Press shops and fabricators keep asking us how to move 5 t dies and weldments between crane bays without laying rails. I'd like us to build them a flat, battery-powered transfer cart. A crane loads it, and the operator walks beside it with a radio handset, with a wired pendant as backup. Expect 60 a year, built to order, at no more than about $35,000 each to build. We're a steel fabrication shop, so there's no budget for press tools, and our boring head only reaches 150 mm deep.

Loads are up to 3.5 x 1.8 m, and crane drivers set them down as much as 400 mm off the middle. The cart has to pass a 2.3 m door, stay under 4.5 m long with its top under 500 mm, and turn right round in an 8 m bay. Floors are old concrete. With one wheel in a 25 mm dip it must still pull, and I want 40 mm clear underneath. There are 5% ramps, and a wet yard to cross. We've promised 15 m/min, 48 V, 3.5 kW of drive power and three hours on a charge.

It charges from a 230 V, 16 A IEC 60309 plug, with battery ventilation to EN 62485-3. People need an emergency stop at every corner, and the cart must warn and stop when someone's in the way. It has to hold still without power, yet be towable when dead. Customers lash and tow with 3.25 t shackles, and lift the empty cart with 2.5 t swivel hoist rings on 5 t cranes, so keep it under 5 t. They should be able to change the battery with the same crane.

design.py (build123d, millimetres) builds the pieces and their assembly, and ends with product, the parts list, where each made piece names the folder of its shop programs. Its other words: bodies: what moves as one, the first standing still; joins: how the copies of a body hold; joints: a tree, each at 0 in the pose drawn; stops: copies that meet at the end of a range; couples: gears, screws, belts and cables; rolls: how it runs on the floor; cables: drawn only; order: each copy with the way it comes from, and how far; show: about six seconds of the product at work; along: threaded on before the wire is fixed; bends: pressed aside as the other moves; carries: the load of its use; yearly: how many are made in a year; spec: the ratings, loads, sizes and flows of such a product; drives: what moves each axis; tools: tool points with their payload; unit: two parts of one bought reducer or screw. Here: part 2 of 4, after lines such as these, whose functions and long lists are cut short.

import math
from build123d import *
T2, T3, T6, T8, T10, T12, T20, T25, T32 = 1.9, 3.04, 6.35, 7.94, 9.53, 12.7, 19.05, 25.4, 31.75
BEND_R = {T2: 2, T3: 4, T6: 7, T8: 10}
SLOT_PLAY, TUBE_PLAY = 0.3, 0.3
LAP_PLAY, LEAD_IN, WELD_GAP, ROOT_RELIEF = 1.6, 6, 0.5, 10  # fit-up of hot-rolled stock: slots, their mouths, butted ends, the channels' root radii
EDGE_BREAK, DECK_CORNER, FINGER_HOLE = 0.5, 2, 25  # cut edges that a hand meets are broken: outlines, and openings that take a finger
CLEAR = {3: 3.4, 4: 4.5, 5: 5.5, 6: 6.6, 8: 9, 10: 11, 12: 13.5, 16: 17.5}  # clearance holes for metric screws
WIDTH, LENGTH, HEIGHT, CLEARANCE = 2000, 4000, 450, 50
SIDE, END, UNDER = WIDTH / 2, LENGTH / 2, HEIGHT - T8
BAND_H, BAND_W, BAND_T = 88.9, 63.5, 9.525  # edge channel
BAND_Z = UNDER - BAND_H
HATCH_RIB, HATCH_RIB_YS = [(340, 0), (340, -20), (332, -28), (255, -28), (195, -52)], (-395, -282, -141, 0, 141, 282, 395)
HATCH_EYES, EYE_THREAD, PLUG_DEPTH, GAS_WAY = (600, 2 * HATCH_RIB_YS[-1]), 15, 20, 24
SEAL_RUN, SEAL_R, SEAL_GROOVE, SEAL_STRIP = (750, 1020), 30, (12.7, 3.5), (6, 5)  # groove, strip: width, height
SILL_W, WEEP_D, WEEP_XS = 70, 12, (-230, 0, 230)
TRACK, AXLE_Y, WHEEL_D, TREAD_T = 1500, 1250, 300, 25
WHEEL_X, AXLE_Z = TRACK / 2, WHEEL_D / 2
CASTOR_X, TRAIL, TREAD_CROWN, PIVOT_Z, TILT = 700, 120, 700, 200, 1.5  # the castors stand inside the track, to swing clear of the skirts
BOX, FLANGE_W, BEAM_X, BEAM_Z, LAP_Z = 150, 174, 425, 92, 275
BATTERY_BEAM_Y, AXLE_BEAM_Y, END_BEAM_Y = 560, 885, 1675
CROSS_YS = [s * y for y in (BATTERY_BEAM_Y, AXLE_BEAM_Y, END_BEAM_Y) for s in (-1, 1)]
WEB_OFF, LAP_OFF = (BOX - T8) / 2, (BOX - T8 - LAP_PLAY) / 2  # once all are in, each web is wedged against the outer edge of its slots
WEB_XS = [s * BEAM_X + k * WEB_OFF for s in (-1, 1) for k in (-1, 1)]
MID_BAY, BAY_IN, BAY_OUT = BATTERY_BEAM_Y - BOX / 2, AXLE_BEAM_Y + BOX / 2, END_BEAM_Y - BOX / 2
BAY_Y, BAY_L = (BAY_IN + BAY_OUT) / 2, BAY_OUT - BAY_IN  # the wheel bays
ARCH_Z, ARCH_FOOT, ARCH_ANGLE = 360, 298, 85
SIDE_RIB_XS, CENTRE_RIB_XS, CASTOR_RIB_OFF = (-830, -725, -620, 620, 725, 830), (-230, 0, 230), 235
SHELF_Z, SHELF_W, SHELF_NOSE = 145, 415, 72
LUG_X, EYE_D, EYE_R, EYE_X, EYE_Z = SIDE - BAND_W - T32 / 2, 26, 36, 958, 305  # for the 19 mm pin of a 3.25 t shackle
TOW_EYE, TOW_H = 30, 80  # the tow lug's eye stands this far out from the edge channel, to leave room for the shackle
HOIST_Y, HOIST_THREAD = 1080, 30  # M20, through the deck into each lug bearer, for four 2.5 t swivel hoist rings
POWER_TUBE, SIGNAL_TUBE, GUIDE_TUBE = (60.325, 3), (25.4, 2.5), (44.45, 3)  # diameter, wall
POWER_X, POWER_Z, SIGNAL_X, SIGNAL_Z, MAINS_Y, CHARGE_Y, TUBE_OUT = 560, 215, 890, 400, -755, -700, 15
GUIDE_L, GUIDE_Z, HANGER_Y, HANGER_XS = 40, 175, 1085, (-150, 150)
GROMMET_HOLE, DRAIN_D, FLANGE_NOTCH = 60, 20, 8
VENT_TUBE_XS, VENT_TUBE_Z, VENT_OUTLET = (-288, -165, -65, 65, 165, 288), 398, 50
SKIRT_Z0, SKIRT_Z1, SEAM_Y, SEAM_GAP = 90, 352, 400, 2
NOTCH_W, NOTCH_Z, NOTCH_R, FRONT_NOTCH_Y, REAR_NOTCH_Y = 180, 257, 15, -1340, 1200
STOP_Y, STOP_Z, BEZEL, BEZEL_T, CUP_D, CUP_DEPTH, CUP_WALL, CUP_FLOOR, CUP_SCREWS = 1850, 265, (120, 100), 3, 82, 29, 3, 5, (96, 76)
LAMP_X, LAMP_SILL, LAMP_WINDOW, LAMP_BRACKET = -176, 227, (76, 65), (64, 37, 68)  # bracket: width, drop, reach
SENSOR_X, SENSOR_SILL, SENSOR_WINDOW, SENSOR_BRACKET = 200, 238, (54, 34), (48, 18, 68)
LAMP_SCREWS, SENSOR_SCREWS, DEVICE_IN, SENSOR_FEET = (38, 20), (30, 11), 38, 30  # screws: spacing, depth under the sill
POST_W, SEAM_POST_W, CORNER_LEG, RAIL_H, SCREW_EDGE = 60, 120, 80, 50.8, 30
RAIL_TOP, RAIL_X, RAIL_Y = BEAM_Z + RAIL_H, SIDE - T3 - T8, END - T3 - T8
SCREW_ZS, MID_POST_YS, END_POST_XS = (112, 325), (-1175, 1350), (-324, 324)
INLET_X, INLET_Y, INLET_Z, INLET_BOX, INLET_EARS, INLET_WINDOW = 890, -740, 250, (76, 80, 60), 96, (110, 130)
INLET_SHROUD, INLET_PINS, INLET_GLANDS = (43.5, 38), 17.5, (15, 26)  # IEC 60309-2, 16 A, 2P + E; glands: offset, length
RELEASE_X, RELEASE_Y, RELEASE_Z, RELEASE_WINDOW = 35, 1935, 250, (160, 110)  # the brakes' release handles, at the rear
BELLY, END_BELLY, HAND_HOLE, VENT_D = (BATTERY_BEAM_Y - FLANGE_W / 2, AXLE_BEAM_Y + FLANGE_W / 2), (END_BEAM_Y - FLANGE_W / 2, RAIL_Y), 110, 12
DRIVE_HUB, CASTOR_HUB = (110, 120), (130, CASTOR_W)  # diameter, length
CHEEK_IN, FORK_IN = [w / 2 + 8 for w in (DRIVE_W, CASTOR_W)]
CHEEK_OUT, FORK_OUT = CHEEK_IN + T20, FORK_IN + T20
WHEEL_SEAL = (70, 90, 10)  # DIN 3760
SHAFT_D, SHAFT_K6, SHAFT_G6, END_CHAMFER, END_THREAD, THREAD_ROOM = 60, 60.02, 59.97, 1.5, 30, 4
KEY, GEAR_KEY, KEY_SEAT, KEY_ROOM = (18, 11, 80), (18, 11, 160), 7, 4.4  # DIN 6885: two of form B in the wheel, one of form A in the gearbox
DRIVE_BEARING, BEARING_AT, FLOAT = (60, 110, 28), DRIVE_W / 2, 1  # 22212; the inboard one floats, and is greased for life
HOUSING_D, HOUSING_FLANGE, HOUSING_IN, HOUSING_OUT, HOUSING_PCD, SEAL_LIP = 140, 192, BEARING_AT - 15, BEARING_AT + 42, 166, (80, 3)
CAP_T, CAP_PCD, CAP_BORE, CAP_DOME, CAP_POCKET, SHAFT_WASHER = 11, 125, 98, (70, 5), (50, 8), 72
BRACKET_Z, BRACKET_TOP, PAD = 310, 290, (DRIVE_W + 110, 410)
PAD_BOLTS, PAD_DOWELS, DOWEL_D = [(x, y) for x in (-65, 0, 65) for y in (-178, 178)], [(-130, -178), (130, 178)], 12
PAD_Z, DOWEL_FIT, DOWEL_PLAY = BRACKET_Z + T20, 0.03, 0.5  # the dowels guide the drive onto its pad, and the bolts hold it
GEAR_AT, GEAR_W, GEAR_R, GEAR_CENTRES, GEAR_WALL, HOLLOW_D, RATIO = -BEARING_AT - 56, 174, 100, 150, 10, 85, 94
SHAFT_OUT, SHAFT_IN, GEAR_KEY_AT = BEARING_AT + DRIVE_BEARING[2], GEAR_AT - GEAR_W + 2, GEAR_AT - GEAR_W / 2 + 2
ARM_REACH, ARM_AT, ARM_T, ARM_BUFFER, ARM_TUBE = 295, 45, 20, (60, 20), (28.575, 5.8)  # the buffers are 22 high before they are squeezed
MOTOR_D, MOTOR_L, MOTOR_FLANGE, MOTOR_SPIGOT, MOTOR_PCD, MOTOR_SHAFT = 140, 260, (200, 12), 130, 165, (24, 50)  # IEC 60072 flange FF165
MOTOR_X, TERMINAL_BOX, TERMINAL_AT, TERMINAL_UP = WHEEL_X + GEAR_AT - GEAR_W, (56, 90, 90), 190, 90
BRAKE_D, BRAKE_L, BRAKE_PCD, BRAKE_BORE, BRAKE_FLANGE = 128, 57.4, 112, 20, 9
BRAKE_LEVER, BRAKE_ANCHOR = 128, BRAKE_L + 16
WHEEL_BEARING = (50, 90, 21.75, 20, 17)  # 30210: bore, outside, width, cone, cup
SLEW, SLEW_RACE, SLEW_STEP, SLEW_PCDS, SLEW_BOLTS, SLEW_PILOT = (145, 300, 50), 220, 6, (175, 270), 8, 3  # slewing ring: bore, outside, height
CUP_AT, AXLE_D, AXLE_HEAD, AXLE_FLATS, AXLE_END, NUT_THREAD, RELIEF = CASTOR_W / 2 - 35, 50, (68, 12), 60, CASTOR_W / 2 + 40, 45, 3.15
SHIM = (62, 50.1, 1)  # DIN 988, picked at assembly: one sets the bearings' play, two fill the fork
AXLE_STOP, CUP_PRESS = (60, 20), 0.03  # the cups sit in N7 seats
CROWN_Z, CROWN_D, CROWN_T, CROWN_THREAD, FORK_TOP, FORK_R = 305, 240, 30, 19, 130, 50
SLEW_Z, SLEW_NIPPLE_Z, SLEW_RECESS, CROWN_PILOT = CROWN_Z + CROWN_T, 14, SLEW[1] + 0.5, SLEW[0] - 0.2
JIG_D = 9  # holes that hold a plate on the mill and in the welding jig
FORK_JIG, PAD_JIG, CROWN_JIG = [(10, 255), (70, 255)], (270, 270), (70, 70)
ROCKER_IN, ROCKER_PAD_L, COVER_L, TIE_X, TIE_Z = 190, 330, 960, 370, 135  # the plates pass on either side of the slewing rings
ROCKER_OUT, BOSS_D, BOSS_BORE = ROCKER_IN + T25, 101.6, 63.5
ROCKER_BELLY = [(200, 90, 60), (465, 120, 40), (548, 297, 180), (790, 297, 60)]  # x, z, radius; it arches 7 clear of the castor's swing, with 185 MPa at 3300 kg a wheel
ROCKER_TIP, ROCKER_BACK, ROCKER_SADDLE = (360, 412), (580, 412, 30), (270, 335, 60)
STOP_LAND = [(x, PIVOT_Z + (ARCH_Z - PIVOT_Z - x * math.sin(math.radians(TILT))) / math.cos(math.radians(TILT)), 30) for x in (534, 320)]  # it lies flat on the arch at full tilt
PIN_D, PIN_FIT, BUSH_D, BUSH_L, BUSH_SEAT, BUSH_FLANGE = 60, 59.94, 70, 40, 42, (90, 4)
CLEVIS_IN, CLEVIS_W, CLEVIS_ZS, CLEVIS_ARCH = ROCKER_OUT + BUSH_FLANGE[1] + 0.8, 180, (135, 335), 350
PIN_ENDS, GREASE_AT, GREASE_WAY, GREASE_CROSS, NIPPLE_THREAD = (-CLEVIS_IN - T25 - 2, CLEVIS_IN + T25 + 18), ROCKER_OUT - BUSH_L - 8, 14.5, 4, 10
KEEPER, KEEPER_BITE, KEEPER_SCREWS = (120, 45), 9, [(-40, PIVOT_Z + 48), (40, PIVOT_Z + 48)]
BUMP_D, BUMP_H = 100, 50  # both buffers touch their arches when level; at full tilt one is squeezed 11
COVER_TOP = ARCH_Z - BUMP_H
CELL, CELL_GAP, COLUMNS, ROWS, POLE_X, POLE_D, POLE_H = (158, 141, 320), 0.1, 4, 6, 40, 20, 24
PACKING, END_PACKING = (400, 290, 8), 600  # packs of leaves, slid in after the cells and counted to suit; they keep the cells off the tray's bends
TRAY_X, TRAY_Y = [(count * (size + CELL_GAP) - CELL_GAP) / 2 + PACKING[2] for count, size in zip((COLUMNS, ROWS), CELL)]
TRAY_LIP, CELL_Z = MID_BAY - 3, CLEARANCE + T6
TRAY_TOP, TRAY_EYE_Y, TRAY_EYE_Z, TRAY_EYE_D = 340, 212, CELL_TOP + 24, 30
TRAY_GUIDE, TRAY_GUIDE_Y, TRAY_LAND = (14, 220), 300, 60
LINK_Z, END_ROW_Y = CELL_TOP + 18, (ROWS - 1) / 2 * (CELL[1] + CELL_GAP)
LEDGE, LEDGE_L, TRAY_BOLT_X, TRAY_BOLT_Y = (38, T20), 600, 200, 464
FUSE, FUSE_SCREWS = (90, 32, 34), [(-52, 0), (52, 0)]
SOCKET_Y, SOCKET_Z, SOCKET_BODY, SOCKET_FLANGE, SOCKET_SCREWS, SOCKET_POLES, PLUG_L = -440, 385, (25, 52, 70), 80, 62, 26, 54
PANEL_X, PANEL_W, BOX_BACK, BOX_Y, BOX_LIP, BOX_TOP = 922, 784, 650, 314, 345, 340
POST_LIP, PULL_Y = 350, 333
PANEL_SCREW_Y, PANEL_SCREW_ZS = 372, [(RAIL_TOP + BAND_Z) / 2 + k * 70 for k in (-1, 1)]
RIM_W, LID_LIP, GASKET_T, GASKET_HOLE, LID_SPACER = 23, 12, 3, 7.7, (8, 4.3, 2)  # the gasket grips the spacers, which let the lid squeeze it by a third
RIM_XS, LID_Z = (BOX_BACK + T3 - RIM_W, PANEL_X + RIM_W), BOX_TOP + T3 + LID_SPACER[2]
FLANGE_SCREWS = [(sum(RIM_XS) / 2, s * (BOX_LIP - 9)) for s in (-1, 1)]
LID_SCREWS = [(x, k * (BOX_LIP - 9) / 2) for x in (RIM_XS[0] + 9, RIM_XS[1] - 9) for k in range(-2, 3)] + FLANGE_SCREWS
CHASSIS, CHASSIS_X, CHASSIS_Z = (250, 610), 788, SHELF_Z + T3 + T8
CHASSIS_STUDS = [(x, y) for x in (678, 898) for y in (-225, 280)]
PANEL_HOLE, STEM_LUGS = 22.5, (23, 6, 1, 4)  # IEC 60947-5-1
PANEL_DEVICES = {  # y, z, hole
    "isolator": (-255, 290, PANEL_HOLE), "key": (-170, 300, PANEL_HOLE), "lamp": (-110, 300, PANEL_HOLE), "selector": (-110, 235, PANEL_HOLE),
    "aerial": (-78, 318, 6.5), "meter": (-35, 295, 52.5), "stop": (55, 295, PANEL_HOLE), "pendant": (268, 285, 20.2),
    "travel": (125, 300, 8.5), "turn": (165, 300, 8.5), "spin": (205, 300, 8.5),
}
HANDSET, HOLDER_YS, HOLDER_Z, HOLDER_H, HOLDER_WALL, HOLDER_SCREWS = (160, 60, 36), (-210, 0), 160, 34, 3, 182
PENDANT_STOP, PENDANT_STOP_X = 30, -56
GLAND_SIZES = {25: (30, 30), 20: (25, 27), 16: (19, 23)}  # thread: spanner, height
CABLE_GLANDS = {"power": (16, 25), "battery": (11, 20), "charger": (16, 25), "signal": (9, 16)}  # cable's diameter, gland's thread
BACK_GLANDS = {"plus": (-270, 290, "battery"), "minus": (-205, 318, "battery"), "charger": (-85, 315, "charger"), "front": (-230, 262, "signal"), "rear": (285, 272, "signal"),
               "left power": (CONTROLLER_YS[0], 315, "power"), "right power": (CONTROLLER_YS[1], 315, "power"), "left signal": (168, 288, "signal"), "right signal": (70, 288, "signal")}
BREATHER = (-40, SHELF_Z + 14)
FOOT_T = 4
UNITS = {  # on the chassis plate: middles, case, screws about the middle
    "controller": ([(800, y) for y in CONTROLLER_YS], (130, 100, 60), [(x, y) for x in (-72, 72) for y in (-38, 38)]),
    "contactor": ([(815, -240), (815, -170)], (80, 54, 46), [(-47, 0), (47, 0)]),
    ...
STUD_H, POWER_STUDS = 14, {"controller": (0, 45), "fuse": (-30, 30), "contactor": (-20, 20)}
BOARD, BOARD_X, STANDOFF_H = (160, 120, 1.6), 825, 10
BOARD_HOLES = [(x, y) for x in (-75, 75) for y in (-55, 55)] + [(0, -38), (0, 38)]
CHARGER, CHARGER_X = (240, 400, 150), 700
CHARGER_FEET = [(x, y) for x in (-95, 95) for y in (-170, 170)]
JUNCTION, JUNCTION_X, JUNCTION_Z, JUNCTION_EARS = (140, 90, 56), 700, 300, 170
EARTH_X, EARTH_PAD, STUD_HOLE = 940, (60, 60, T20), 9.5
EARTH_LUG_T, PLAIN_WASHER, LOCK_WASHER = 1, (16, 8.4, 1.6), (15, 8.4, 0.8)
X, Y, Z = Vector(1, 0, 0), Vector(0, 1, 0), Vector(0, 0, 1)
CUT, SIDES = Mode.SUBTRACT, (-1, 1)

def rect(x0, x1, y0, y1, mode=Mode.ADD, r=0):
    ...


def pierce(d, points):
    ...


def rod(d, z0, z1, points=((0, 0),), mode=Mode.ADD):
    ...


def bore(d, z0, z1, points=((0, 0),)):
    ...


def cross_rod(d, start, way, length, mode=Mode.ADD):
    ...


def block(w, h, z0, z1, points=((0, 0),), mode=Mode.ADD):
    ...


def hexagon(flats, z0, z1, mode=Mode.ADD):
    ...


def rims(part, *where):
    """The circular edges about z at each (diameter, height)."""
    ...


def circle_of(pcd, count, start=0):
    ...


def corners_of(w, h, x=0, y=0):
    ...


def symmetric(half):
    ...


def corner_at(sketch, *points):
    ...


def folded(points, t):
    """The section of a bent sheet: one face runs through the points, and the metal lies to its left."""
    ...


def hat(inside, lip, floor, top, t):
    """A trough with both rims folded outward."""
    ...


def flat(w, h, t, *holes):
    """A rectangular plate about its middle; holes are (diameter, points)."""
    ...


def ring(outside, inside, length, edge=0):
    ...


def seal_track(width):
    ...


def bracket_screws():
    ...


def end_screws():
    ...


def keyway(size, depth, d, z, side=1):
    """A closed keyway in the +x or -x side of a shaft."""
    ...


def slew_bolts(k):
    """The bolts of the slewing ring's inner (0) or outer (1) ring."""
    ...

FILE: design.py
def make_fork_crown():
    with BuildPart() as crown:
        rod(CROWN_D, 0, CROWN_T)
        rod(CROWN_PILOT, CROWN_T, CROWN_T + SLEW_PILOT)
        chamfer(rims(crown, (CROWN_D, 0), (CROWN_D, CROWN_T), (CROWN_PILOT, CROWN_T + SLEW_PILOT)), 1)
        bore(12, CROWN_T - CROWN_THREAD, CROWN_T, slew_bolts(0))
        bore(10.3, CROWN_T - CROWN_THREAD - THREAD_ROOM, CROWN_T, slew_bolts(0))
        bore(JIG_D, 0, CROWN_T + SLEW_PILOT, corners_of(*CROWN_JIG))
    return crown.part


def make_castor_axle():
    head, neck = -FORK_OUT - AXLE_HEAD[1], FORK_OUT - 2
    with BuildPart() as axle:
        rod(AXLE_HEAD[0], head, -FORK_OUT)
        rod(AXLE_D - 0.03, -FORK_OUT, neck)
        rod(NUT_THREAD - 2.4, neck, neck + RELIEF)
        rod(NUT_THREAD, neck + RELIEF, AXLE_END)  # M45 x 1.5
        chamfer(rims(axle, (AXLE_HEAD[0], head), (AXLE_D - 0.03, neck), (NUT_THREAD, AXLE_END)), 1)
        block(10, AXLE_HEAD[0], head, -FORK_OUT, [(s * (AXLE_FLATS / 2 + 5), 0) for s in SIDES], CUT)
    return axle.part


def make_axle_stop():
    """It lies against a flat of the axle's head."""
    return flat(*AXLE_STOP, T8)


def make_castor_spacer():
    return ring(WHEEL_SEAL[0], AXLE_D + 0.1, FORK_IN - SHIM[2] - CUP_AT - WHEEL_BEARING[2], 0.8)


def make_castor_sleeve():
    """With its shim, it sets the play of the wheel bearings."""
    return ring(AXLE_D + 10, AXLE_D + 0.1, 2 * (CUP_AT + WHEEL_BEARING[2] - WHEEL_BEARING[3]) - SHIM[2], 0.8)


def make_rocker_plate():
    tip = [(CASTOR_X + ROCKER_PAD_L / 2, z, 4) for z in ROCKER_TIP]
    half = [(x, z - PIVOT_Z, r) for x, z, r in (*ROCKER_BELLY, *tip, ROCKER_BACK, *STOP_LAND, ROCKER_SADDLE)]
    with BuildPart() as plate:
        with BuildSketch() as outline:
            Polygon(*symmetric([(x, z) for x, z, _ in half]), align=None)
            for x, z, r in half:
                fillet(corner_at(outline, (x, z), (-x, z)), r)
            pierce(BOSS_D + TUBE_PLAY, [(0, 0)])
        extrude(amount=T25)
    return plate.part


def make_rocker_boss():
    """A tube through both plates, bored once it is welded in; it carries the bushes, and the grease between them."""
    with BuildPart() as boss:
        rod(BOSS_D, -ROCKER_OUT, ROCKER_OUT)
        bore(BOSS_BORE, -ROCKER_OUT, ROCKER_OUT)
        for s in SIDES:
            bore(BUSH_D, s * (ROCKER_OUT - BUSH_SEAT), s * ROCKER_OUT)
        chamfer(rims(boss, *[(BUSH_D, s * ROCKER_OUT) for s in SIDES]), 1)
    return boss.part


def make_rocker_cover():
    return flat(COVER_L, 2 * ROCKER_IN, T12, (16, [(-BEAM_X, 0), (BEAM_X, 0)]))


def make_rocker_tie():
    return flat(2 * ROCKER_IN, COVER_TOP - T12 - TIE_Z, T12)


def make_rocker_pad():
    """The slewing ring is centred in its recess and bolted from below."""
    with BuildPart() as pad:
        with BuildSketch():
            Rectangle(ROCKER_PAD_L, 2 * ROCKER_IN)
            pierce(SLEW_RACE, [(0, 0)])
            pierce(12, slew_bolts(1))
            pierce(JIG_D, corners_of(*PAD_JIG))
        extrude(amount=T25)
        bore(SLEW_RECESS, T25 - SLEW_PILOT, T25)
    return pad.part


def make_rocker_bush():
    outside, inside, groove = BUSH_D + 0.09, PIN_D + 0.15, (BUSH_L - RELIEF) / 2  # pressing in closes the bore by 0.08
    with BuildPart() as bush:
        rod(outside, 0, BUSH_L)
        rod(BUSH_FLANGE[0], BUSH_L, BUSH_L + BUSH_FLANGE[1])
        bore(inside, 0, BUSH_L + BUSH_FLANGE[1])
        bore(PIN_D + 2, groove, groove + RELIEF)  # grease groove
        chamfer(rims(bush, (outside, 0), (inside, 0), (inside, BUSH_L + BUSH_FLANGE[1])), 1)
    return bush.part


def make_rocker_pin():
    slot = CLEVIS_IN + T25
    with BuildPart() as pin:
        rod(PIN_FIT, *PIN_ENDS)
        chamfer(pin.edges().filter_by(GeomType.CIRCLE), END_CHAMFER)
        block(2 * KEEPER_BITE, PIN_D, slot - 0.2, slot + T10 + 0.2, [(PIN_D / 2, 0)], CUT)
        bore(16, PIN_ENDS[1] - NIPPLE_THREAD, PIN_ENDS[1])  # M16 x 1.5; one nipple in front greases both bushes, through the boss
        bore(GREASE_WAY, GREASE_AT - GREASE_CROSS, PIN_ENDS[1])
        cross_rod(GREASE_CROSS, (0, 0, GREASE_AT), Y, PIN_D, CUT)
    return pin.part


def make_keeper_plate():
    edge = PIVOT_Z + PIN_D / 2 - KEEPER_BITE
    with BuildPart() as keeper:
        with BuildSketch():
            rect(-KEEPER[0] / 2, KEEPER[0] / 2, edge, edge + KEEPER[1], r=5)
            pierce(CLEAR[10], KEEPER_SCREWS)
        extrude(amount=T10)
    return keeper.part


# ---------------------------------------------------------------- battery tray and control box

def make_battery_tray():
    with BuildPart() as tray:
        extrude(Plane.YZ * hat(TRAY_Y, TRAY_LIP, CLEARANCE, TRAY_TOP, T6), TRAY_X, both=True)
        bore(CLEAR[12], TRAY_TOP - T6, TRAY_TOP, corners_of(2 * TRAY_BOLT_X, 2 * TRAY_BOLT_Y))
        bore(4, TRAY_TOP - T6, TRAY_TOP, [(x, y - TRAY_BOLT_Y) for x, y in FUSE_SCREWS])
        bore(DRAIN_D, CLEARANCE, CELL_Z, corners_of(2 * CELL[0], 4 * CELL[1]))
    return tray.part


def make_tray_side():
    """A crane lifts the unplugged battery out through the hatch by these eyes; the slanted ends lead it back in."""
    with BuildPart() as side:
        with BuildSketch():
            Polygon(*symmetric([(TRAY_Y + T6, CLEARANCE), (TRAY_LIP, TRAY_TOP - TRAY_LAND), (TRAY_LIP, TRAY_TOP)]), align=None)
            for y in (-TRAY_EYE_Y, TRAY_EYE_Y):
                rect(y - TRAY_EYE_D, y + TRAY_EYE_D, TRAY_TOP - TRAY_LAND, TRAY_EYE_Z + TRAY_EYE_D, r=25)
                pierce(TRAY_EYE_D, [(y, TRAY_EYE_Z)])
        extrude(amount=T6)
    return side.part


def make_tray_guide():
    """A wedge on the tray's side that centres it between the long beams."""
    w, h = TRAY_GUIDE
    with BuildPart() as guide:
        with BuildSketch():
            Polygon((0, 0), (0, -h), (2, -h), (w, -TRAY_LAND), (w, -w), (2, 0), align=None)
        extrude(amount=T6)
    return guide.part


def make_control_box():
    """With its panel and back it is a drawer: it is wired standing in front of the recess, lid off, and the panel's four screws hold it in."""
    with BuildPart() as box:
        extrude(Plane.YZ.offset(PANEL_X) * hat(BOX_Y, BOX_LIP, SHELF_Z, BOX_TOP, T3), BOX_BACK + T3 - PANEL_X)
        bore(CLEAR[5], BOX_TOP - T3, BOX_TOP, FLANGE_SCREWS)
    return box.part


def make_box_back():
    with BuildPart() as back:
        with BuildSketch():
            rect(-BOX_Y - 2 * T3, BOX_Y + 2 * T3, SHELF_Z, BOX_TOP)
            for y, z, kind in BACK_GLANDS.values():
                pierce(CABLE_GLANDS[kind][1] + 0.5, [(y, z)])
            pierce(12.5, [BREATHER])
        extrude(amount=T3)
    return back.part


def make_control_panel():
    with BuildPart() as panel:
        with BuildSketch():
            rect(-PANEL_W / 2, PANEL_W / 2, SHELF_Z, BOX_TOP, r=4)
            pierce(CLEAR[6], [(s * PANEL_SCREW_Y, z) for s in SIDES for z in PANEL_SCREW_ZS])
            pierce(3, [(y + s * HOLDER_SCREWS / 2, HOLDER_Z + HOLDER_H / 2) for y in HOLDER_YS for s in SIDES])
            pierce(6, [(s * PULL_Y, sum(PANEL_SCREW_ZS) / 2) for s in SIDES])
            for y, z, d in PANEL_DEVICES.values():
                pierce(d, [(y, z)])
        extrude(amount=T3)
    return panel.part


def box_border(t, d):
    with BuildPart() as border:
        with BuildSketch():
            rect(*RIM_XS, -BOX_LIP, BOX_LIP, r=3)
            rect(BOX_BACK + T3, PANEL_X, -BOX_Y, BOX_Y, CUT, r=3)
            pierce(d, LID_SCREWS)
        extrude(amount=t)
    return border.part


def make_box_rim():
    """It is seal-welded on trough, back and panel, and gives the gasket one flat seat; the lid's screws lie outside the box."""
    return box_border(T3, 4)


def make_lid_gasket():
    return box_border(GASKET_T, GASKET_HOLE)


def make_box_lid():
    """Its lips hang over the rim in front and behind."""
    back, front, low = RIM_XS[0] - BEND_R[T2], RIM_XS[1] + BEND_R[T2], T2 - LID_LIP
    with BuildPart() as lid:
        extrude(Plane.XZ * folded([(back, low), (back, 0), (front, 0), (front, low)], T2), BOX_LIP, both=True)
        bore(CLEAR[4], 0, T2, LID_SCREWS)
        chamfer(lid.edges().filter_by(Axis.Y).group_by(Axis.Z)[0], EDGE_BREAK)
    return lid.part


def unit_screws():
    return [(x + i, y + j) for middles, _, screws in UNITS.values() for x, y in middles for i, j in screws]


def make_chassis_plate():
    """It carries the electrics and spreads the controllers' heat."""
    with BuildPart() as plate:
        with BuildSketch():
            with Locations((CHASSIS_X, 0)):
                RectangleRounded(*CHASSIS, 5)
            pierce(STUD_HOLE, CHASSIS_STUDS)
            pierce(4, unit_screws())
            pierce(3, [(BOARD_X + x, y) for x, y in BOARD_HOLES])
        extrude(amount=T8)
    return plate.part


def make_logic_board():
    return flat(*BOARD, (3.2, BOARD_HOLES))


def make_handset_holder():
    w, deep = HANDSET[0] + 2, HANDSET[2] + 6
    with BuildPart() as holder:
        with BuildSketch():
            rect(-HOLDER_SCREWS / 2 - 8, HOLDER_SCREWS / 2 + 8, 0, HOLDER_H, r=4)
            pierce(CLEAR[3], [(s * HOLDER_SCREWS / 2, HOLDER_H / 2) for s in SIDES])
        extrude(amount=HOLDER_WALL)
        block(w + 2 * HOLDER_WALL, HOLDER_H, 0, deep + 2 * HOLDER_WALL, [(0, HOLDER_H / 2)])
        block(w, HOLDER_H, HOLDER_WALL, HOLDER_WALL + deep, [(0, HOLDER_H / 2 + HOLDER_WALL)], CUT)
        bore(PENDANT_STOP + 4, HOLDER_WALL, deep + 2 * HOLDER_WALL, [(PENDANT_STOP_X, HOLDER_H)])
    return holder.part


# ---------------------------------------------------------------- bought: fasteners, bearings, seals

def make_cap_screw(d, length):
    head, socket = {3: (5.5, 2.5), 4: (7, 3), 6: (10, 5), 8: (13, 6), 10: (16, 8), 12: (18, 10), 16: (24, 14)}[d]  # ISO 4762
    with BuildPart() as screw:
        rod(d, -length, 0)
        rod(head, 0, d)
        chamfer(rims(screw, (head, d), (d, -length)), d / 12)
        hexagon(socket, 0.45 * d, d, CUT)
    return screw.part


def make_button_screw(d, length):
    head, socket = {3: (5.7, 2), 4: (7.6, 2.5), 6: (10.5, 4), 8: (14, 5)}[d]  # ISO 7380
    with BuildPart() as screw:
        with BuildSketch(Plane.XZ):
            with BuildLine():
                shank = Polyline((0.4 * d, 0.55 * d), (0, 0.55 * d), (0, -length), (d / 2, -length), (d / 2, 0), (head / 2, 0), (head / 2, 0.08 * d))
                RadiusArc(shank @ 0, shank @ 1, d)
            make_face()
        revolve(axis=Axis.Z)
        hexagon(socket, 0.2 * d, d, CUT)
    return screw.part


def make_blanking_screw(d, length):
    with BuildPart() as screw:
        rod(d, -length, 0)
        chamfer(rims(screw, (d, -length)), 1)
        hexagon(d / 2, -0.4 * length, 0, CUT)
    return screw.part


def make_hex_bolt(d, length, flats, head):
    with BuildPart() as bolt:  # ISO 4017
        rod(d, -length, 0)
        chamfer(rims(bolt, (d, -length)), 0.6)
        hexagon(flats, 0, head)
    return bolt.part


def make_nut(d, flats, height):
    with BuildPart() as nut:
        hexagon(flats, 0, height)
        bore(d, 0, height)
    return nut.part


def make_locknut(d, outside, width):
    with BuildPart() as nut:  # DIN 981
        rod(outside, 0, width)
        chamfer(rims(nut, (outside, 0)), 3)
        bore(d, 0, width)
        with PolarLocations(outside / 2, 4):
            Box(6, 7, 2 * width, mode=CUT)
    return nut.part


def make_weld_stud():
    with BuildPart() as stud:
        rod(9, 0, 1)
        rod(8, 0, 20)
    return stud.part


def make_earth_lug():
    with BuildPart() as lug:
        rod(15, 0, EARTH_LUG_T)
        block(14, 6, 0, EARTH_LUG_T, [(10, 0)])
        block(10, 6, 0, 6, [(18, 0)])
        bore(8.4, 0, EARTH_LUG_T)
    return lug.part


def make_standoff():
    with BuildPart() as standoff:
        hexagon(5.5, 0, STANDOFF_H)
        rod(3, -6, 0)
        bore(3, STANDOFF_H - 6, STANDOFF_H)
    return standoff.part


def make_dowel():
    with BuildPart() as dowel:
        rod(DOWEL_D, 0, 30)
        chamfer(dowel.edges().filter_by(GeomType.CIRCLE), 1)
    return dowel.part


def make_key(w, h, length, form="A"):
    with BuildPart() as key:
        with BuildSketch():
            SlotOverall(length, w) if form == "A" else Rectangle(length, w)
        extrude(amount=h)
        chamfer(key.edges().group_by(Axis.Z)[0] + key.edges().group_by(Axis.Z)[-1], 0.3)
    return key.part


def make_grease_nipple(d=8):
    with BuildPart() as nipple:
        rod(d, -5.5, 0)
        hexagon(d + 1, 0, 3)
        rod(4.5, 3, 7)
        rod(6.5, 6.5, 10.5)
        chamfer(rims(nipple, (6.5, 10.5)), 1.5)
    return nipple.part


def lathed(*profile):
    """A ring from its section's corners (diameter, height)."""
    with BuildPart() as part:
        with BuildSketch(Plane.XZ):
            Polygon(*[(d / 2, z) for d, z in profile], align=None)
        revolve(axis=Axis.Z)
    return part.part


def make_lip_seal(d, outside, w):
    return lathed((d + 4, 0), (outside - 1, 0), (outside, 1), (outside, w - 1), (outside - 1, w), (outside - 6, w), (outside - 6, 3), (d + 7, 3), (d + 7, w - 0.5), (d + 4, w - 0.5), (d, 0.72 * w), (d + 4, 3))


def make_taper_cup(d, outside, width, cone, cup):
    return lathed((outside - 16, 0), (outside - 2, 0), (outside, 1), (outside, cup), (outside - 6.5, cup))


def make_taper_cone(d, outside, width, cone, cup):
    race = lambda z: outside - 16.08 + 9.5 * z / cup
    return lathed((d, width - cone), (d + 10, width - cone), (d + 10, 3), (race(3), 3), (race(cup), cup), (d + 18, cup + 2), (d + 18, width), (d + 2, width), (d, width - 1))


def make_spherical_outer():
    _, outside, w = DRIVE_BEARING
    with BuildPart() as outer:
        rod(outside, 0, w)
        chamfer(outer.edges().filter_by(GeomType.CIRCLE), 1)
        with Locations((0, 0, w / 2)):
            Sphere(outside / 2 - 5, mode=CUT)
    return outer.part


def make_spherical_inner():
    d, outside, w = DRIVE_BEARING
    with BuildPart() as inner:
        rod(outside, 2, w / 2 - 1)
        rod(outside, w / 2 + 1, w - 2)
        rod(d + 14, 0, w)
        with Locations((0, 0, w / 2)):
            Sphere(outside / 2 - 5.04, mode=Mode.INTERSECT)
        bore(d, 0, w)
        chamfer(rims(inner, (d, 0), (d, w)), 1)
    return inner.part


def make_slewing_inner():
    d, _, h = SLEW
    with BuildPart() as inner:
        rod(SLEW_RACE - 2, 0, h - SLEW_STEP)
        with Locations((0, 0, h / 2)):
            Torus(SLEW_RACE / 2, 10)
        bore(d, 0, h)
        chamfer(rims(inner, (d, 0)), 1)
        bore(CLEAR[12], 0, h, slew_bolts(0))
    return inner.part


def make_slewing_outer():
    _, outside, h = SLEW
    with BuildPart() as outer:
        rod(outside, SLEW_STEP, h)
        chamfer(outer.edges().filter_by(GeomType.CIRCLE), 1)
        bore(SLEW_RACE + 2, 0, h)
        with Locations((0, 0, h / 2)):
            Torus(SLEW_RACE / 2, 10.04, mode=CUT)
        bore(CLEAR[12], 0, h, slew_bolts(1))
        cross_rod(8, (outside / 2, 0, SLEW_NIPPLE_Z), -X, 10, CUT)
    return outer.part


def make_bump_stop():
    with BuildPart() as stop:
        rod(BUMP_D, 0, BUMP_H)
        rod(16, -25, 0)
    return stop.part


def make_hatch_seal():
    with BuildPart() as seal:
        extrude(seal_track(SEAL_STRIP[0]), SEAL_STRIP[1])
    return seal.part


def make_conduit_bush(d, wall):
    """It covers the cut edge of a conduit."""
    seat = d - 2 * wall + 0.08
    return lathed((seat - 3, -10), (seat - 1, -10), (seat, -8), (seat, 0), (d, 0), (d, 3), (seat, 3), (seat - 3, 1))


def make_grommet():
    d = GROMMET_HOLE
    return lathed((d - 10, -4), (d - 1, -4), (d + 2, 0), (d, 0), (d, T8), (d + 8, T8), (d + 8, T8 + 3), (d - 10, T8 + 3))


# ---------------------------------------------------------------- bought: gearmotor

def make_gearbox_housing():
    with BuildPart() as housing:
        with BuildSketch(Plane.XY.offset(10)):
            with Locations((GEAR_CENTRES / 2, 0)):
                SlotCenterToCenter(GEAR_CENTRES, 2 * GEAR_R)
        extrude(amount=GEAR_W - 10)
        fillet(housing.edges().group_by(Axis.Z)[0], 8)
        with BuildSketch(Plane.XZ):  # the torque arm
            with Locations((ARM_REACH - 30, ARM_AT)):
                SlotCenterToCenter(60, ARM_BUFFER[0] + 4)
            pierce(ARM_TUBE[0] + 4, [(ARM_REACH, ARM_AT)])
        extrude(amount=ARM_T / 2, both=True)
        with BuildSketch(Plane.XY.offset(30)):
            with Locations((GEAR_CENTRES / 2, 0)):
                SlotCenterToCenter(GEAR_CENTRES, 2 * (GEAR_R - GEAR_WALL))
        extrude(amount=GEAR_W - 55, mode=CUT)
        bore(HOLLOW_D + 0.06, 0, GEAR_W)
        bore(40.06, 16, GEAR_W, [(GEAR_CENTRES, 0)])
        bore(MOTOR_SPIGOT + 0.04, GEAR_W - 4, GEAR_W, [(GEAR_CENTRES, 0)])
        bore(10, GEAR_W - 20, GEAR_W, [(GEAR_CENTRES + x, y) for x, y in circle_of(MOTOR_PCD, 4, 45)])
    return housing.part


def make_gearbox_output():
    with BuildPart() as output:
        rod(HOLLOW_D, 0, GEAR_W)
        rod(2 * (GEAR_R - GEAR_WALL - 2), 30.05, 75)
        bore(SHAFT_D, 0, GEAR_W)
        chamfer(rims(output, (SHAFT_D, 0)), 1)
        block(SHAFT_D / 2, KEY[0], 0, GEAR_W, [(SHAFT_D / 4 + KEY_ROOM, 0)], CUT)
    return output.part


def make_gearbox_input():
    d, length = MOTOR_SHAFT
    with BuildPart() as shaft:
        rod(40, 17, GEAR_W - 5)
        rod(2 * (GEAR_CENTRES - GEAR_R + GEAR_WALL + 1.9), 30.05, 75)
        bore(d, GEAR_W - length, GEAR_W)
        block(d / 2, 8, GEAR_W - length, GEAR_W, [(d / 4 + 3.3, 0)], CUT)
    return shaft.part


def make_motor_stator():
    with BuildPart() as stator:
        rod(MOTOR_SPIGOT, -3.5, 0)
        rod(MOTOR_FLANGE[0], 0, MOTOR_FLANGE[1])
        rod(MOTOR_D, 0, MOTOR_L)
        with Locations(*[Rot(0, 0, a + k) * Pos(MOTOR_D / 2, 0, MOTOR_L / 2) for a in (90, 180, 270) for k in (-24, -12, 0, 12, 24)]):
            Box(20, 4, MOTOR_L - 60)  # cooling fins
        with Locations((TERMINAL_UP, 0, TERMINAL_AT)):
            Box(*TERMINAL_BOX)
        bore(90, 30, MOTOR_L - 30)
        bore(CLEAR[10], 0, MOTOR_FLANGE[1], circle_of(MOTOR_PCD, 4, 45))
        bore(25.06, -4, MOTOR_L)
        bore(6, MOTOR_L - 15, MOTOR_L, circle_of(BRAKE_PCD, 3, 60))
    return stator.part


def make_motor_rotor():
    with BuildPart() as rotor:
        rod(MOTOR_SHAFT[0], -MOTOR_SHAFT[1], 0)
        rod(25, 0, MOTOR_L + BRAKE_FLANGE)
        rod(88, 30.05, MOTOR_L - 30.05)
        rod(BRAKE_BORE, MOTOR_L, MOTOR_L + 35)
        keyway((8, 7, 40), 4, MOTOR_SHAFT[0], -27)
        keyway((6, 6, 20), 3.5, BRAKE_BORE, MOTOR_L + 21)
    return rotor.part


def make_brake_body():
    """A closed housing, sealed on the motor's end shield; armature, springs and coil are inside it."""
    screws = circle_of(BRAKE_PCD, 3, 60)
    with BuildPart() as body:
        rod(BRAKE_D, 0, BRAKE_L)
        chamfer(rims(body, (BRAKE_D, BRAKE_L)), 1.3)
        cross_rod(10, (0, 0, BRAKE_L - 16), X, BRAKE_LEVER + 8)  # the release lever, its wire, and the anchor of the wire's sheath
        rod(3, BRAKE_L - 16, BRAKE_ANCHOR, [(BRAKE_LEVER, 0)])
        block(8, 20, BRAKE_L, BRAKE_ANCHOR, [(BRAKE_PCD / 2, 0)])
        block(BRAKE_LEVER - BRAKE_PCD / 2 + 16, 20, BRAKE_ANCHOR - 6, BRAKE_ANCHOR, [((BRAKE_LEVER + BRAKE_PCD / 2) / 2, 0)])
        bore(35, 0, BRAKE_L - 8)
        bore(BRAKE_PCD - 10, BRAKE_FLANGE, BRAKE_FLANGE + 9)
        bore(6.4, 0, BRAKE_L, screws)
    return body.part


def make_brake_disc():
    with BuildPart() as disc:
        rod(BRAKE_PCD - 12, BRAKE_FLANGE + 0.25, BRAKE_FLANGE + 8.75)
        rod(34, BRAKE_FLANGE, BRAKE_FLANGE + 20)
        bore(BRAKE_BORE, 0, BRAKE_L)
        block(BRAKE_BORE / 2, 6, 0, BRAKE_L, [(BRAKE_BORE / 4 + 2.8, 0)], CUT)
    return disc.part


def make_release_handle():
    """Pulled and turned, it holds its brake open for towing."""
    with BuildPart() as handle:
        rod(12, -30, 0)
        hexagon(19, 0, 6)
        rod(8, 6, 45)
        cross_rod(16, (-32, 0, 45), X, 64)
    return handle.part


# ---------------------------------------------------------------- bought: electrics

def make_cell():
    with BuildPart() as cell:
        block(CELL[0], CELL[1], 0, CELL[2])
        chamfer(cell.edges().group_by(Axis.Z)[0], 1)
        chamfer(cell.edges().group_by(Axis.Z)[-1], 3)
        rod(POLE_D, CELL[2], CELL[2] + POLE_H, [(-POLE_X, 0), (POLE_X, 0)])
        rod(28, CELL[2], CELL[2] + 8)  # relief valve
    return cell.part


def make_end_packing():
    _, h, t = PACKING
    with BuildPart() as packing:
        block(END_PACKING, h, 0, t, [(0, h / 2)])
        fillet(packing.edges().filter_by(Axis.X).group_by(Axis.Y)[0].sort_by(Axis.Z)[-1], BEND_R[T6])  # the outer leaves ride up in the bend
    return packing.part


def footed_unit(case, screws, studs=()):
    """A case on a flanged foot, with its power studs on top."""
    w, h, tall = case
    with BuildPart() as unit:
        block(w, h, 0, tall)
        chamfer(unit.edges().group_by(Axis.Z)[-1], 2)
        block(max(w, 2 * screws[-1][0] + 12), max(h, 2 * screws[-1][1] + 12), 0, FOOT_T)
        bore(CLEAR[4], 0, FOOT_T, screws)
        for x in studs:
            rod(18, tall, tall + 2, [(x, 0)])
            rod(12, tall, tall + STUD_H, [(x, 0)])
    return unit.part


def chassis_unit(name):
    return footed_unit(*UNITS[name][1:], POWER_STUDS.get(name, ()))

def make_battery_socket():
    w, h, deep = SOCKET_BODY
    with BuildPart() as socket:
        with BuildSketch():
            RectangleRounded(SOCKET_FLANGE, SOCKET_FLANGE, 8)
            pierce(CLEAR[4], corners_of(SOCKET_SCREWS, SOCKET_SCREWS))
        extrude(amount=FOOT_T)
        block(w, h, -deep, 0)
        block(w - 6, h - 6, -20, FOOT_T, mode=CUT)
    return socket.part


def make_battery_plug():
    w, h, _ = SOCKET_BODY
    with BuildPart() as plug:
        block(w - 6, h - 6, -20, FOOT_T)
        chamfer(plug.edges().group_by(Axis.Z)[0], 1)
        block(w, h, FOOT_T, PLUG_L)
    return plug.part


def make_pull_knob():
    with BuildPart() as knob:
        rod(6, -8, 0)
        rod(12, 0, 16)
        rod(25, 16, 26)
        fillet(rims(knob, (25, 16), (25, 26)), 3)
    return knob.part


def make_charger():
    w, length, h = CHARGER
    with BuildPart() as charger:
        block(w, length, 0, h)
        block(10, length, h - 20, h, [(20 * k, 0) for k in range(-5, 3)], CUT)  # cooling fins
        bore(8, 0, 16, CHARGER_FEET)
    return charger.part


def make_junction_box():
    with BuildPart() as box:
        block(JUNCTION[0], JUNCTION[1], 0, JUNCTION[2])
        fillet(box.edges().filter_by(Axis.Z), 6)
        block(JUNCTION_EARS + 22, 30, 0, T8)
        bore(CLEAR[8], 0, T8, [(s * JUNCTION_EARS / 2, 0) for s in SIDES])
    return box.part


def make_gland(d, thread):
    flats, height = GLAND_SIZES[thread]
    with BuildPart() as gland:
        rod(thread, -10, 0)
        hexagon(flats, 0, height / 4)
        rod(flats - 1, height / 4, height)
        fillet(rims(gland, (flats - 1, height)), 3)
        bore(d, -10, height)
    return gland.part


def make_gland_nut(thread):
    return make_nut(thread, thread + 6, 6)


def make_mains_inlet():
    """A closed terminal box with two glands under it; the shroud stands free for the coupler's sleeve."""
    (w, h, deep), (d, length), (offset, gland) = INLET_BOX, INLET_SHROUD, INLET_GLANDS
    pins = circle_of(INLET_PINS, 3, 270)
    with BuildPart() as inlet:
        block(w, h, 0, deep)
        fillet(inlet.edges().filter_by(Axis.Z), 6)
        block(INLET_EARS + 16, 24, 0, FOOT_T)
        bore(CLEAR[6], 0, FOOT_T, [(s * INLET_EARS / 2, 0) for s in SIDES])
        rod(d, deep, deep + length)
        bore(d - 5, deep, deep + length)
        rod(7, deep, deep + length - 1, pins[:1])
        rod(5, deep, deep + length - 2, pins[1:])
        for s, across_nut in zip(SIDES, (24, 15)):
            cross_rod(across_nut, (s * offset, -h / 2, deep / 2), -Y, gland)
    return inlet.part


def make_inlet_cap():
    d = INLET_SHROUD[0]
    with BuildPart() as cap:
        rod(d + 6, -20, 3)
        fillet(rims(cap, (d + 6, 3)), 2)
        block(14, 18, -20, -17, [(0, -d / 2 - 9)])  # pull tab
        bore(d, -20, 0)
    return cap.part


def make_alarm_base():
    with BuildPart() as base:
        rod(50, 0, 14)
        rod(40, 14, 22)
        rod(12, -14, 0)
    return base.part


def make_alarm_lens():
    with BuildPart() as lens:
        rod(46, 14, 56)
        fillet(rims(lens, (46, 56)), 14)
        bore(40, 14, 44)
    return lens.part


def make_detector():
    with BuildPart() as detector:
        block(44, 58, 0, 27)
        fillet(detector.edges().filter_by(Axis.Y), 3)
        for s in SIDES:  # sender and receiver
            cross_rod(16, (s * 10, -29, 14), Y, 2, CUT)
        bore(4, 0, 10, [(0, s * SENSOR_FEET / 2) for s in SIDES])
    return detector.part


def panel_bush(collar, height, thread, depth, stem=0):
    """What a panel device shows in front of its hole, and the thread that goes through."""
    with BuildPart() as bush:
        rod(collar, 0, height)
        fillet(rims(bush, (collar, height)), 1.2)
        rod(thread, -depth, 0)
        if stem:
            bore(stem, 1, height)
            block(*STEM_LUGS, mode=CUT)
    return bush.part


def make_stop_head():
    with BuildPart() as head:
        rod(19, 1, 20)
        block(*STEM_LUGS)
        rod(40, 20, 39)
        fillet(rims(head, (40, 39)), 9)
    return head.part


def make_contact_block(w=30, h=38, studs=()):
    """Contacts on the ring that screws onto a 22 mm operator from behind."""
    with BuildPart() as contacts:
        rod(29, -12, 0)
        block(w, h, -44 + (10 if studs else 0), -12)
        bore(22, -12, 0)
        for x in studs:
            rod(12, -44, -12, [(x, 0)])
    return contacts.part


def make_switch_grip(length, thick, height):
    with BuildPart() as grip:
        rod(19, 1, 13)
        block(*STEM_LUGS)
        block(thick, length, 13, height)
        fillet(grip.edges().filter_by(Axis.X).group_by(Axis.Z)[-1], 5)
    return grip.part


def make_potentiometer():
    with BuildPart() as pot:
        rod(24, -10, 0)
        rod(8, 0, 8)
        rod(6, 8, 22)
    return pot.part


def make_speed_knob():
    with BuildPart() as knob:
        rod(26, 9, 12)
        rod(18, 12, 25)
        fillet(rims(knob, (18, 25)), 2)
        bore(5.97, 9, 22)
        bore(6.4, 9, 14)
        block(1, 8, 24.5, 25, [(0, 5)], CUT)
    return knob.part


def make_pendant_socket():
    with BuildPart() as socket:
        rod(24, 0, 10)
        rod(20, -14, 0)
        bore(17, 1, 10)
        rod(1.5, 1, 8, circle_of(11, 12))
    return socket.part


def make_pendant_plug():
    with BuildPart() as plug:
        rod(28, 3, 16)
        rod(18, 16, 32)
        chamfer(rims(plug, (28, 16), (18, 32)), 2)
        bore(24, 3, 10)
    return plug.part


def make_handset():
    length, w, thick = HANDSET
    with BuildPart() as handset:
        block(length, w, 0, thick)
        fillet(handset.edges().filter_by(Axis.Z), 8)
        block(18, 18, thick, thick + 3, [(x, y) for x in (-60, -35, -10, 15) for y in (-13, 13)])
    return handset.part


def make_pendant():
    length, w, thick = HANDSET
    with BuildPart() as pendant:
        block(length, w, 0, thick)
        fillet(pendant.edges().filter_by(Axis.Z), 8)
        rod(17, thick, thick + 3, [(21 * k, 0) for k in range(-1, 4)])
    return pendant.part


def make_pendant_stop():
    with BuildPart() as head:
        rod(18, 0, 10)
        rod(PENDANT_STOP, 10, 22)
        fillet(rims(head, (PENDANT_STOP, 22)), 6)
    return head.part


# ---------------------------------------------------------------- places

def at(origin, z_dir=Z, x_dir=None):
    return Plane(origin, x_dir=x_dir, z_dir=z_dir).location


def across(y, t, x=0, z=0):
    """An upright plate that spans the cart, its middle plane at y."""
    return at((x, y + t / 2, z), -Y, X)


def along(x, t, y=0, z=0):
    """An upright plate that runs lengthwise, its middle plane at x."""
    return at((x - t / 2, y, z), X, Y)


def on(frames, *places):
    return [frame * place for frame in frames for place in places]


def up(z, points=((0, 0),)):
    return [Pos(x, y, z) for x, y in points]


def key_at(d, depth, z):
    return at((d / 2 - depth, 0, z), X, Z)


def glands(*kinds):
    return [at((BOX_BACK, y, z), -X, Y) for y, z, kind in BACK_GLANDS.values() if kind in kinds]


def panel(*names, behind=False):
    return [at((PANEL_X + (0 if behind else T3), *PANEL_DEVICES[n][:2]), X, Y) for n in names]


HERE, FLIP, QUARTER = Location(), Rot(180, 0, 0), Rot(0, 0, 90)
TWICE, FACES = [HERE, Rot(0, 0, 180)], [HERE, FLIP]
DRIVES = [at((s * WHEEL_X, AXLE_Y, AXLE_Z), X * s, Y) for s in SIDES]  # z points outward
PADS = [Pos(s * WHEEL_X, AXLE_Y) for s in SIDES]
HOUSINGS, GEARS = on(DRIVES, *FACES), on(DRIVES, Pos(0, 0, GEAR_AT) * FLIP)
MOTORS = [at((s * MOTOR_X, AXLE_Y + GEAR_CENTRES, AXLE_Z), X * -s, Z) for s in SIDES]
ARMS = [Pos(s * (WHEEL_X + GEAR_AT - ARM_AT), AXLE_Y + ARM_REACH, AXLE_Z) for s in SIDES]
ARM_STACK = ARM_T / 2 + ARM_BUFFER[1]
CASTORS = [Pos(s * CASTOR_X, -AXLE_Y) for s in SIDES]
SLEWS = [castor * Pos(0, 0, SLEW_Z) * turn for castor, turn in zip(CASTORS, reversed(TWICE))]  # x points outward
HUBS = on(CASTORS, at((0, TRAIL, AXLE_Z), -X, Z))
HUB_SIDES, CONE_IN = on(HUBS, *FACES), CUP_AT + WHEEL_BEARING[2] - WHEEL_BEARING[3]
ROCKER = [Pos(0, -AXLE_Y, PIVOT_Z) * turn * at((0, 0, 0), -Y, X) for turn in TWICE]  # z points outward along the pin
PIN = at((0, -AXLE_Y, PIVOT_Z), -Y, Z)
KEEPER_Y = -AXLE_Y - CLEVIS_IN - T25
END_FACES = on(TWICE, at((0, -END, 0), -Y, X))
LAMPS = on(TWICE, Pos(LAMP_X, DEVICE_IN - END, LAMP_SILL + BEND_R[T2] + T2))
SENSORS = on(TWICE, Pos(SENSOR_X, DEVICE_IN - END, SENSOR_SILL + BEND_R[T2] + T2))
CUPS = [at((s * SIDE, k * STOP_Y, STOP_Z), X * s, Y) for s in SIDES for k in SIDES]
STOPS = on(CUPS, *up(BEZEL_T - CUP_DEPTH)) + panel("stop")
INLET, HOLDERS = at((INLET_X, INLET_Y, INLET_Z), X, Y), [at((PANEL_X + T3, y, HOLDER_Z), X, Y) for y in HOLDER_YS]
STOWED = on(HOLDERS, Pos(0, HOLDER_WALL + HANDSET[1] / 2, HOLDER_WALL + 1))
BREATHER_SEAT, BEHIND = at((BOX_BACK, *BREATHER), -X, Y), Pos(0, 0, -T3) * FLIP
CONNECTOR, FUSE_SEAT = at((BEAM_X - BOX / 2, SOCKET_Y, SOCKET_Z), -X, Y), Pos(0, -TRAY_BOLT_Y, TRAY_TOP)
SHAFT_ENDS = on(DRIVES, Pos(0, 0, SHAFT_OUT), Pos(0, 0, GEAR_AT - GEAR_W) * FLIP)
JUNCTIONS = [at((JUNCTION_X, s * (BAY_OUT + BOX), JUNCTION_Z), Y * s, X) for s in SIDES]
EARTH = at((EARTH_X, -MID_BAY - BOX - EARTH_PAD[2], POWER_Z), -Y, -Z)
STUDS = up(SHELF_Z + T3, CHASSIS_STUDS)
CELLS = [((i - (COLUMNS - 1) / 2) * (CELL[0] + CELL_GAP), j * (CELL[1] + CELL_GAP) - END_ROW_Y) for j in range(ROWS) for i in range(COLUMNS)]
POWER_RUNS = [(POWER_X, (MID_BAY, BAY_IN)), *[(s * POWER_X, (-MID_BAY - BOX, -MID_BAY)) for s in SIDES]]
SIDE_SCREW_YS = [*MID_POST_YS, *[s * y for y in (SEAM_Y + SCREW_EDGE, END - SCREW_EDGE) for s in SIDES]]
GUIDE_Y, DIAPHRAGM_YS = RAIL_Y - GUIDE_TUBE[0] / 2, (MID_BAY / 3, END - BAND_W - 2 * T8)
RIB_Z, RAIL_Z, BOX_END_Z = UNDER - BAND_H / 2, BEAM_Z + RAIL_H / 2, (UNDER + BEAM_Z + T8) / 2

PLACES = {
    "Deck": [Pos(0, 0, UNDER) * QUARTER],
    "Hatch": up(UNDER),
    "Hatch rib": [across(y, T25, 0, UNDER) for y in HATCH_RIB_YS[1:-1]],
    "Eye rib": [across(s * HATCH_EYES[1] / 2, T25, 0, UNDER) for s in SIDES],
    "Hatch seal": up(UNDER + SEAL_GROOVE[1] - SEAL_STRIP[1]),
    "Hatch plug": up(HEIGHT, corners_of(*HATCH_EYES)),
    "Hatch sill": on(reversed(TWICE), Pos(0, MID_BAY + T8 + SILL_W / 2, UNDER - T8)),
    "Hoist plug": up(HEIGHT, corners_of(2 * LUG_X, 2 * HOIST_Y)),
    "Side channel": on(TWICE, at((-SIDE, 0, RIB_Z), X, Y)),
    "End channel": [at((0, -END, RIB_Z), Y, X)],
    "Tail channel": [at((0, END, RIB_Z), -Y, X)],
    "Top flange": on(reversed(TWICE), Pos(BEAM_X, 0, UNDER - T8) * QUARTER),
    "Long web": [along(x, T8) for x in WEB_XS],
    "Battery web": [across(k * WEB_OFF - BATTERY_BEAM_Y, T8) for k in SIDES],
    "Rear battery web": [across(k * WEB_OFF + BATTERY_BEAM_Y, T8) for k in SIDES],
    "Axle web": [across(k * WEB_OFF - AXLE_BEAM_Y, T8) for k in SIDES],
    "Rear axle web": [across(k * WEB_OFF + AXLE_BEAM_Y, T8) for k in SIDES],
    "End web": [across(k * WEB_OFF - END_BEAM_Y, T8) for k in SIDES],
    "Rear end web": [across(k * WEB_OFF + END_BEAM_Y, T8) for k in SIDES],
    "Box end": [along(s * LUG_X, T8, y + s * LAP_PLAY / 2, BOX_END_Z) for y in CROSS_YS for s in SIDES]
               + [across(k * y, T8, s * BEAM_X + k * LAP_PLAY / 2, BOX_END_Z) for s in SIDES for k in SIDES for y in DIAPHRAGM_YS],
    "Belly plate": [Pos(0, s * sum(BELLY) / 2, BEAM_Z + T8) for s in SIDES],
    "End belly plate": [Pos(0, s * sum(END_BELLY) / 2, BEAM_Z + T8) for s in SIDES],
    "Bottom flange": [Pos(s * BEAM_X, 0, BEAM_Z) * QUARTER for s in SIDES],
    "End flange": [Pos(s * BEAM_X, k * (RAIL_Y + BAY_Y + ARCH_FOOT) / 2, BEAM_Z) * QUARTER for s in SIDES for k in SIDES],
    "Arch flange": [along(s * BEAM_X, FLANGE_W, k * BAY_Y) for s in SIDES for k in SIDES],
    "Side rib": [along(x, T20, 0, RIB_Z) for x in SIDE_RIB_XS],
    "Centre rib": [along(x, T20, s * (BAY_OUT + MID_BAY + BOX) / 2, RIB_Z) for s in SIDES for x in CENTRE_RIB_XS],
    "End rib": [along(x, T20, s * (END - BAND_W + BAY_OUT + BOX) / 2, RIB_Z) for s in SIDES for x in SIDE_RIB_XS + CENTRE_RIB_XS],
    "Castor rib": on([Pos(0, -AXLE_Y) * turn for turn in reversed(TWICE)], *[across(k * CASTOR_RIB_OFF, T20) for k in SIDES]),
    "Lug bearer": [Pos(s * LUG_X, 0) * turn * along(0, T32, BAY_Y, RIB_Z) for turn in reversed(TWICE) for s in SIDES],
    "Front lug": on([Pos(0, FRONT_NOTCH_Y) * turn for turn in reversed(TWICE)], across(0, T20, EYE_X, EYE_Z)),
    "Rear lug": on([Pos(0, REAR_NOTCH_Y) * turn for turn in reversed(TWICE)], across(0, T20, EYE_X, EYE_Z)),
    "Tow lug": on(TWICE, at((-T20 / 2, -END - TOW_EYE, RIB_Z), X, -Z)),
    "Drive bearer": [along(s * WHEEL_X + k * (CHEEK_IN + T20 / 2), T25, BAY_Y, (UNDER + PAD_Z + T25) / 2) for s in SIDES for k in SIDES],
    "Drive pad": on(PADS, *up(PAD_Z)),
    "Clevis bearer": [along(s * (CLEVIS_W + T25) / 2, T25) for s in SIDES],
    "Clevis cheek": on(ROCKER, *up(CLEVIS_IN)),
    "Torque bracket": on(ARMS, *up(ARM_STACK)),
    "Shelf": on(reversed(TWICE), *up(SHELF_Z - T12)),
    "Tray ledge": on(reversed(TWICE), Pos(0, MID_BAY - LEDGE[0] / 2, TRAY_TOP - T6 - LEDGE[1])),
    "Power conduit": [at((POWER_X, MID_BAY - TUBE_OUT, POWER_Z), Y)],
    "Charger conduit": [at((s * POWER_X, TUBE_OUT - MID_BAY, POWER_Z), -Y) for s in SIDES],
    "Signal conduit": [at((SIGNAL_X, s * (MID_BAY - TUBE_OUT), SIGNAL_Z), Y * s) for s in SIDES],
    "Cross conduit": [at((-BEAM_X - BOX / 2 - TUBE_OUT, y, POWER_Z), X) for y in (MAINS_Y, CHARGE_Y)],
    "Vent tube": [at((x, MID_BAY, VENT_TUBE_Z), Y) for x in VENT_TUBE_XS],
    "Cable guide": on(TWICE, *[along(x, GUIDE_L, -GUIDE_Y, GUIDE_Z) for x in END_POST_XS]),
    "Cable hanger": [along(x, T8, HANGER_Y, POWER_Z) for x in HANGER_XS],
    "Corner post": [Pos(i * (SIDE - T3), j * (END - T3)) * Rot(0, 0, a) for i, j, a in ((-1, -1, 0), (-1, 1, 270), (1, -1, 90), (1, 1, 180))],
    "Skirt post": [along(s * (RAIL_X + T8 / 2), T8, y) for s in SIDES for y in MID_POST_YS] + on(TWICE, *[across(-RAIL_Y - T8 / 2, T8, x) for x in END_POST_XS]),
    "Seam post": [along(-RAIL_X - T8 / 2, T8, s * SEAM_Y) for s in SIDES],
    "Recess post": on(up((RAIL_TOP + BAND_Z) / 2), FLIP, HERE),
    "Left rail": [along(-RAIL_X - T8 / 2, T8, 0, RAIL_Z)],
    "Right rail": [along(RAIL_X + T8 / 2, T8, 0, RAIL_Z)],
    "End rail": on(TWICE, across(-RAIL_Y - T8 / 2, T8, 0, RAIL_Z)),
    "Release bracket": [across(RELEASE_Y - T8 / 2, T8)],
    "Release handle": [at((s * RELEASE_X, RELEASE_Y, RELEASE_Z), Y, Z) for s in SIDES],
    "Earth pad": on([EARTH], *up(-EARTH_PAD[2])),
    "Earth lug": [EARTH],
    "Lug washer": on([EARTH], *up(EARTH_LUG_T)),
    "Earth washer": on([EARTH], *up(EARTH_LUG_T + PLAIN_WASHER[2])),
    "Earth screw": on([EARTH], *up(EARTH_LUG_T + PLAIN_WASHER[2] + LOCK_WASHER[2])),
    "Inlet bracket": on([INLET], *up(-T8)),
    "Mains inlet": [INLET],
    "Inlet cap": on([INLET], *up(INLET_BOX[2] + INLET_SHROUD[1])),
    "Inlet screw": on([INLET], *[Pos(s * INLET_EARS / 2, 0, FOOT_T) for s in SIDES]),
    "Weld stud": STUDS,
    "Stud nut": on(STUDS, *up(T8)),
    "Grommet": [at((BEAM_X + BOX / 2 - T8, SOCKET_Y, SOCKET_Z), X)],
    "Power bush": [at((x, y + s * TUBE_OUT, POWER_Z), Y * s) for x, ends in POWER_RUNS for s, y in zip(SIDES, ends)],
    "Signal bush": [at((SIGNAL_X, k * (y + s * TUBE_OUT), SIGNAL_Z), Y * k * s) for k in SIDES for s, y in zip(SIDES, (MID_BAY, BAY_OUT + BOX))]
                   + [at((s * (BEAM_X + BOX / 2 + TUBE_OUT), y, POWER_Z), X * s) for y in (MAINS_Y, CHARGE_Y) for s in SIDES],
    "Guide bush": on(TWICE, *[at((x + s * GUIDE_L / 2, -GUIDE_Y, GUIDE_Z), X * s) for x in END_POST_XS for s in SIDES]),
    # skirts and what they carry
    "Front skirt": [along(T3 / 2 - SIDE, T3)],
    "Inlet skirt": [along(SIDE - T3 / 2, T3)],
    "Rear skirt": [along(s * (SIDE - T3 / 2), T3) for s in SIDES],
    "Middle skirt": [along(T3 / 2 - SIDE, T3)],
    "End skirt": on(END_FACES[:1], *up(-T3)),
    "Tail skirt": on(END_FACES[1:], *up(-T3)),
    "Side screw": [at((s * SIDE, y, z), X * s) for s in SIDES for y in SIDE_SCREW_YS for z in SCREW_ZS],
    "Middle screw": [at((-SIDE, s * (SEAM_Y - SCREW_EDGE), z), -X) for s in SIDES for z in SCREW_ZS],
    "End screw": on(END_FACES, *up(0, end_screws())),
    "Lamp bracket": on(TWICE, Pos(LAMP_X, -END, LAMP_SILL)),
    "Sensor bracket": on(TWICE, Pos(SENSOR_X, -END, SENSOR_SILL)),
    "Bracket screw": on(END_FACES, *up(T2, bracket_screws())),
    "Alarm base": LAMPS,
    "Alarm lens": LAMPS,
    "Alarm nut": on(LAMPS, Pos(0, 0, -T2) * FLIP),
    "Detector": SENSORS,
    "Detector screw": on(SENSORS, *[Pos(0, s * SENSOR_FEET / 2, -T2) * FLIP for s in SIDES]),
    "Stop cup": CUPS,
    "Cup screw": on(CUPS, *up(BEZEL_T, corners_of(*CUP_SCREWS))),
    "Stop collar": STOPS,
    "Stop head": STOPS,
    "Stop contacts": on(STOPS[:4], *up(-CUP_FLOOR)) + panel("stop", behind=True),
    # drives
    "Drive top": on(PADS, *up(BRACKET_Z)),
    "Drive cheek": on(on(PADS, *TWICE), at((CHEEK_IN, 0, AXLE_Z), X, Y)),
    "Drive dowel": on(PADS, *up(BRACKET_Z, PAD_DOWELS)),
    "Drive bolt": on(on(PADS, *up(BRACKET_Z, PAD_BOLTS)), FLIP),
    "Drive core": DRIVES,
    "Drive tread": DRIVES,
    "Drive shaft": DRIVES,
    "Drive key": on(on(DRIVES, *TWICE), key_at(SHAFT_D, KEY_SEAT, 0)),
    "Gearbox key": on(DRIVES, key_at(SHAFT_D, KEY_SEAT, GEAR_KEY_AT)),
    "Wheel spacer": on(DRIVES, *up(DRIVE_HUB[1] / 2)),
    "Inner spacer": on(DRIVES, *up(-BEARING_AT - FLOAT)),
    "Gearbox spacer": on(DRIVES, *up(GEAR_AT)),
    "Bearing housing": HOUSINGS,
    "Housing seal": on(HOUSINGS, *up(HOUSING_IN + SEAL_LIP[1])),
    "Housing bolt": on(HOUSINGS, *up(HOUSING_OUT, circle_of(HOUSING_PCD, 6))),
    "Drive bearing outer": on(DRIVES, Pos(0, 0, BEARING_AT), FLIP * Pos(0, 0, BEARING_AT + FLOAT)),
    "Drive bearing inner": on(DRIVES, Pos(0, 0, BEARING_AT), FLIP * Pos(0, 0, BEARING_AT + FLOAT)),
    "Shaft washer": SHAFT_ENDS,
    "Shaft screw": on(SHAFT_ENDS[::2], *up(T10)),
    "Outer cap": DRIVES,
    "Inner cap": on(DRIVES, FLIP),
    "Cap seal": on(DRIVES, *up(SEAL_LIP[1] - HOUSING_OUT - CAP_T)),
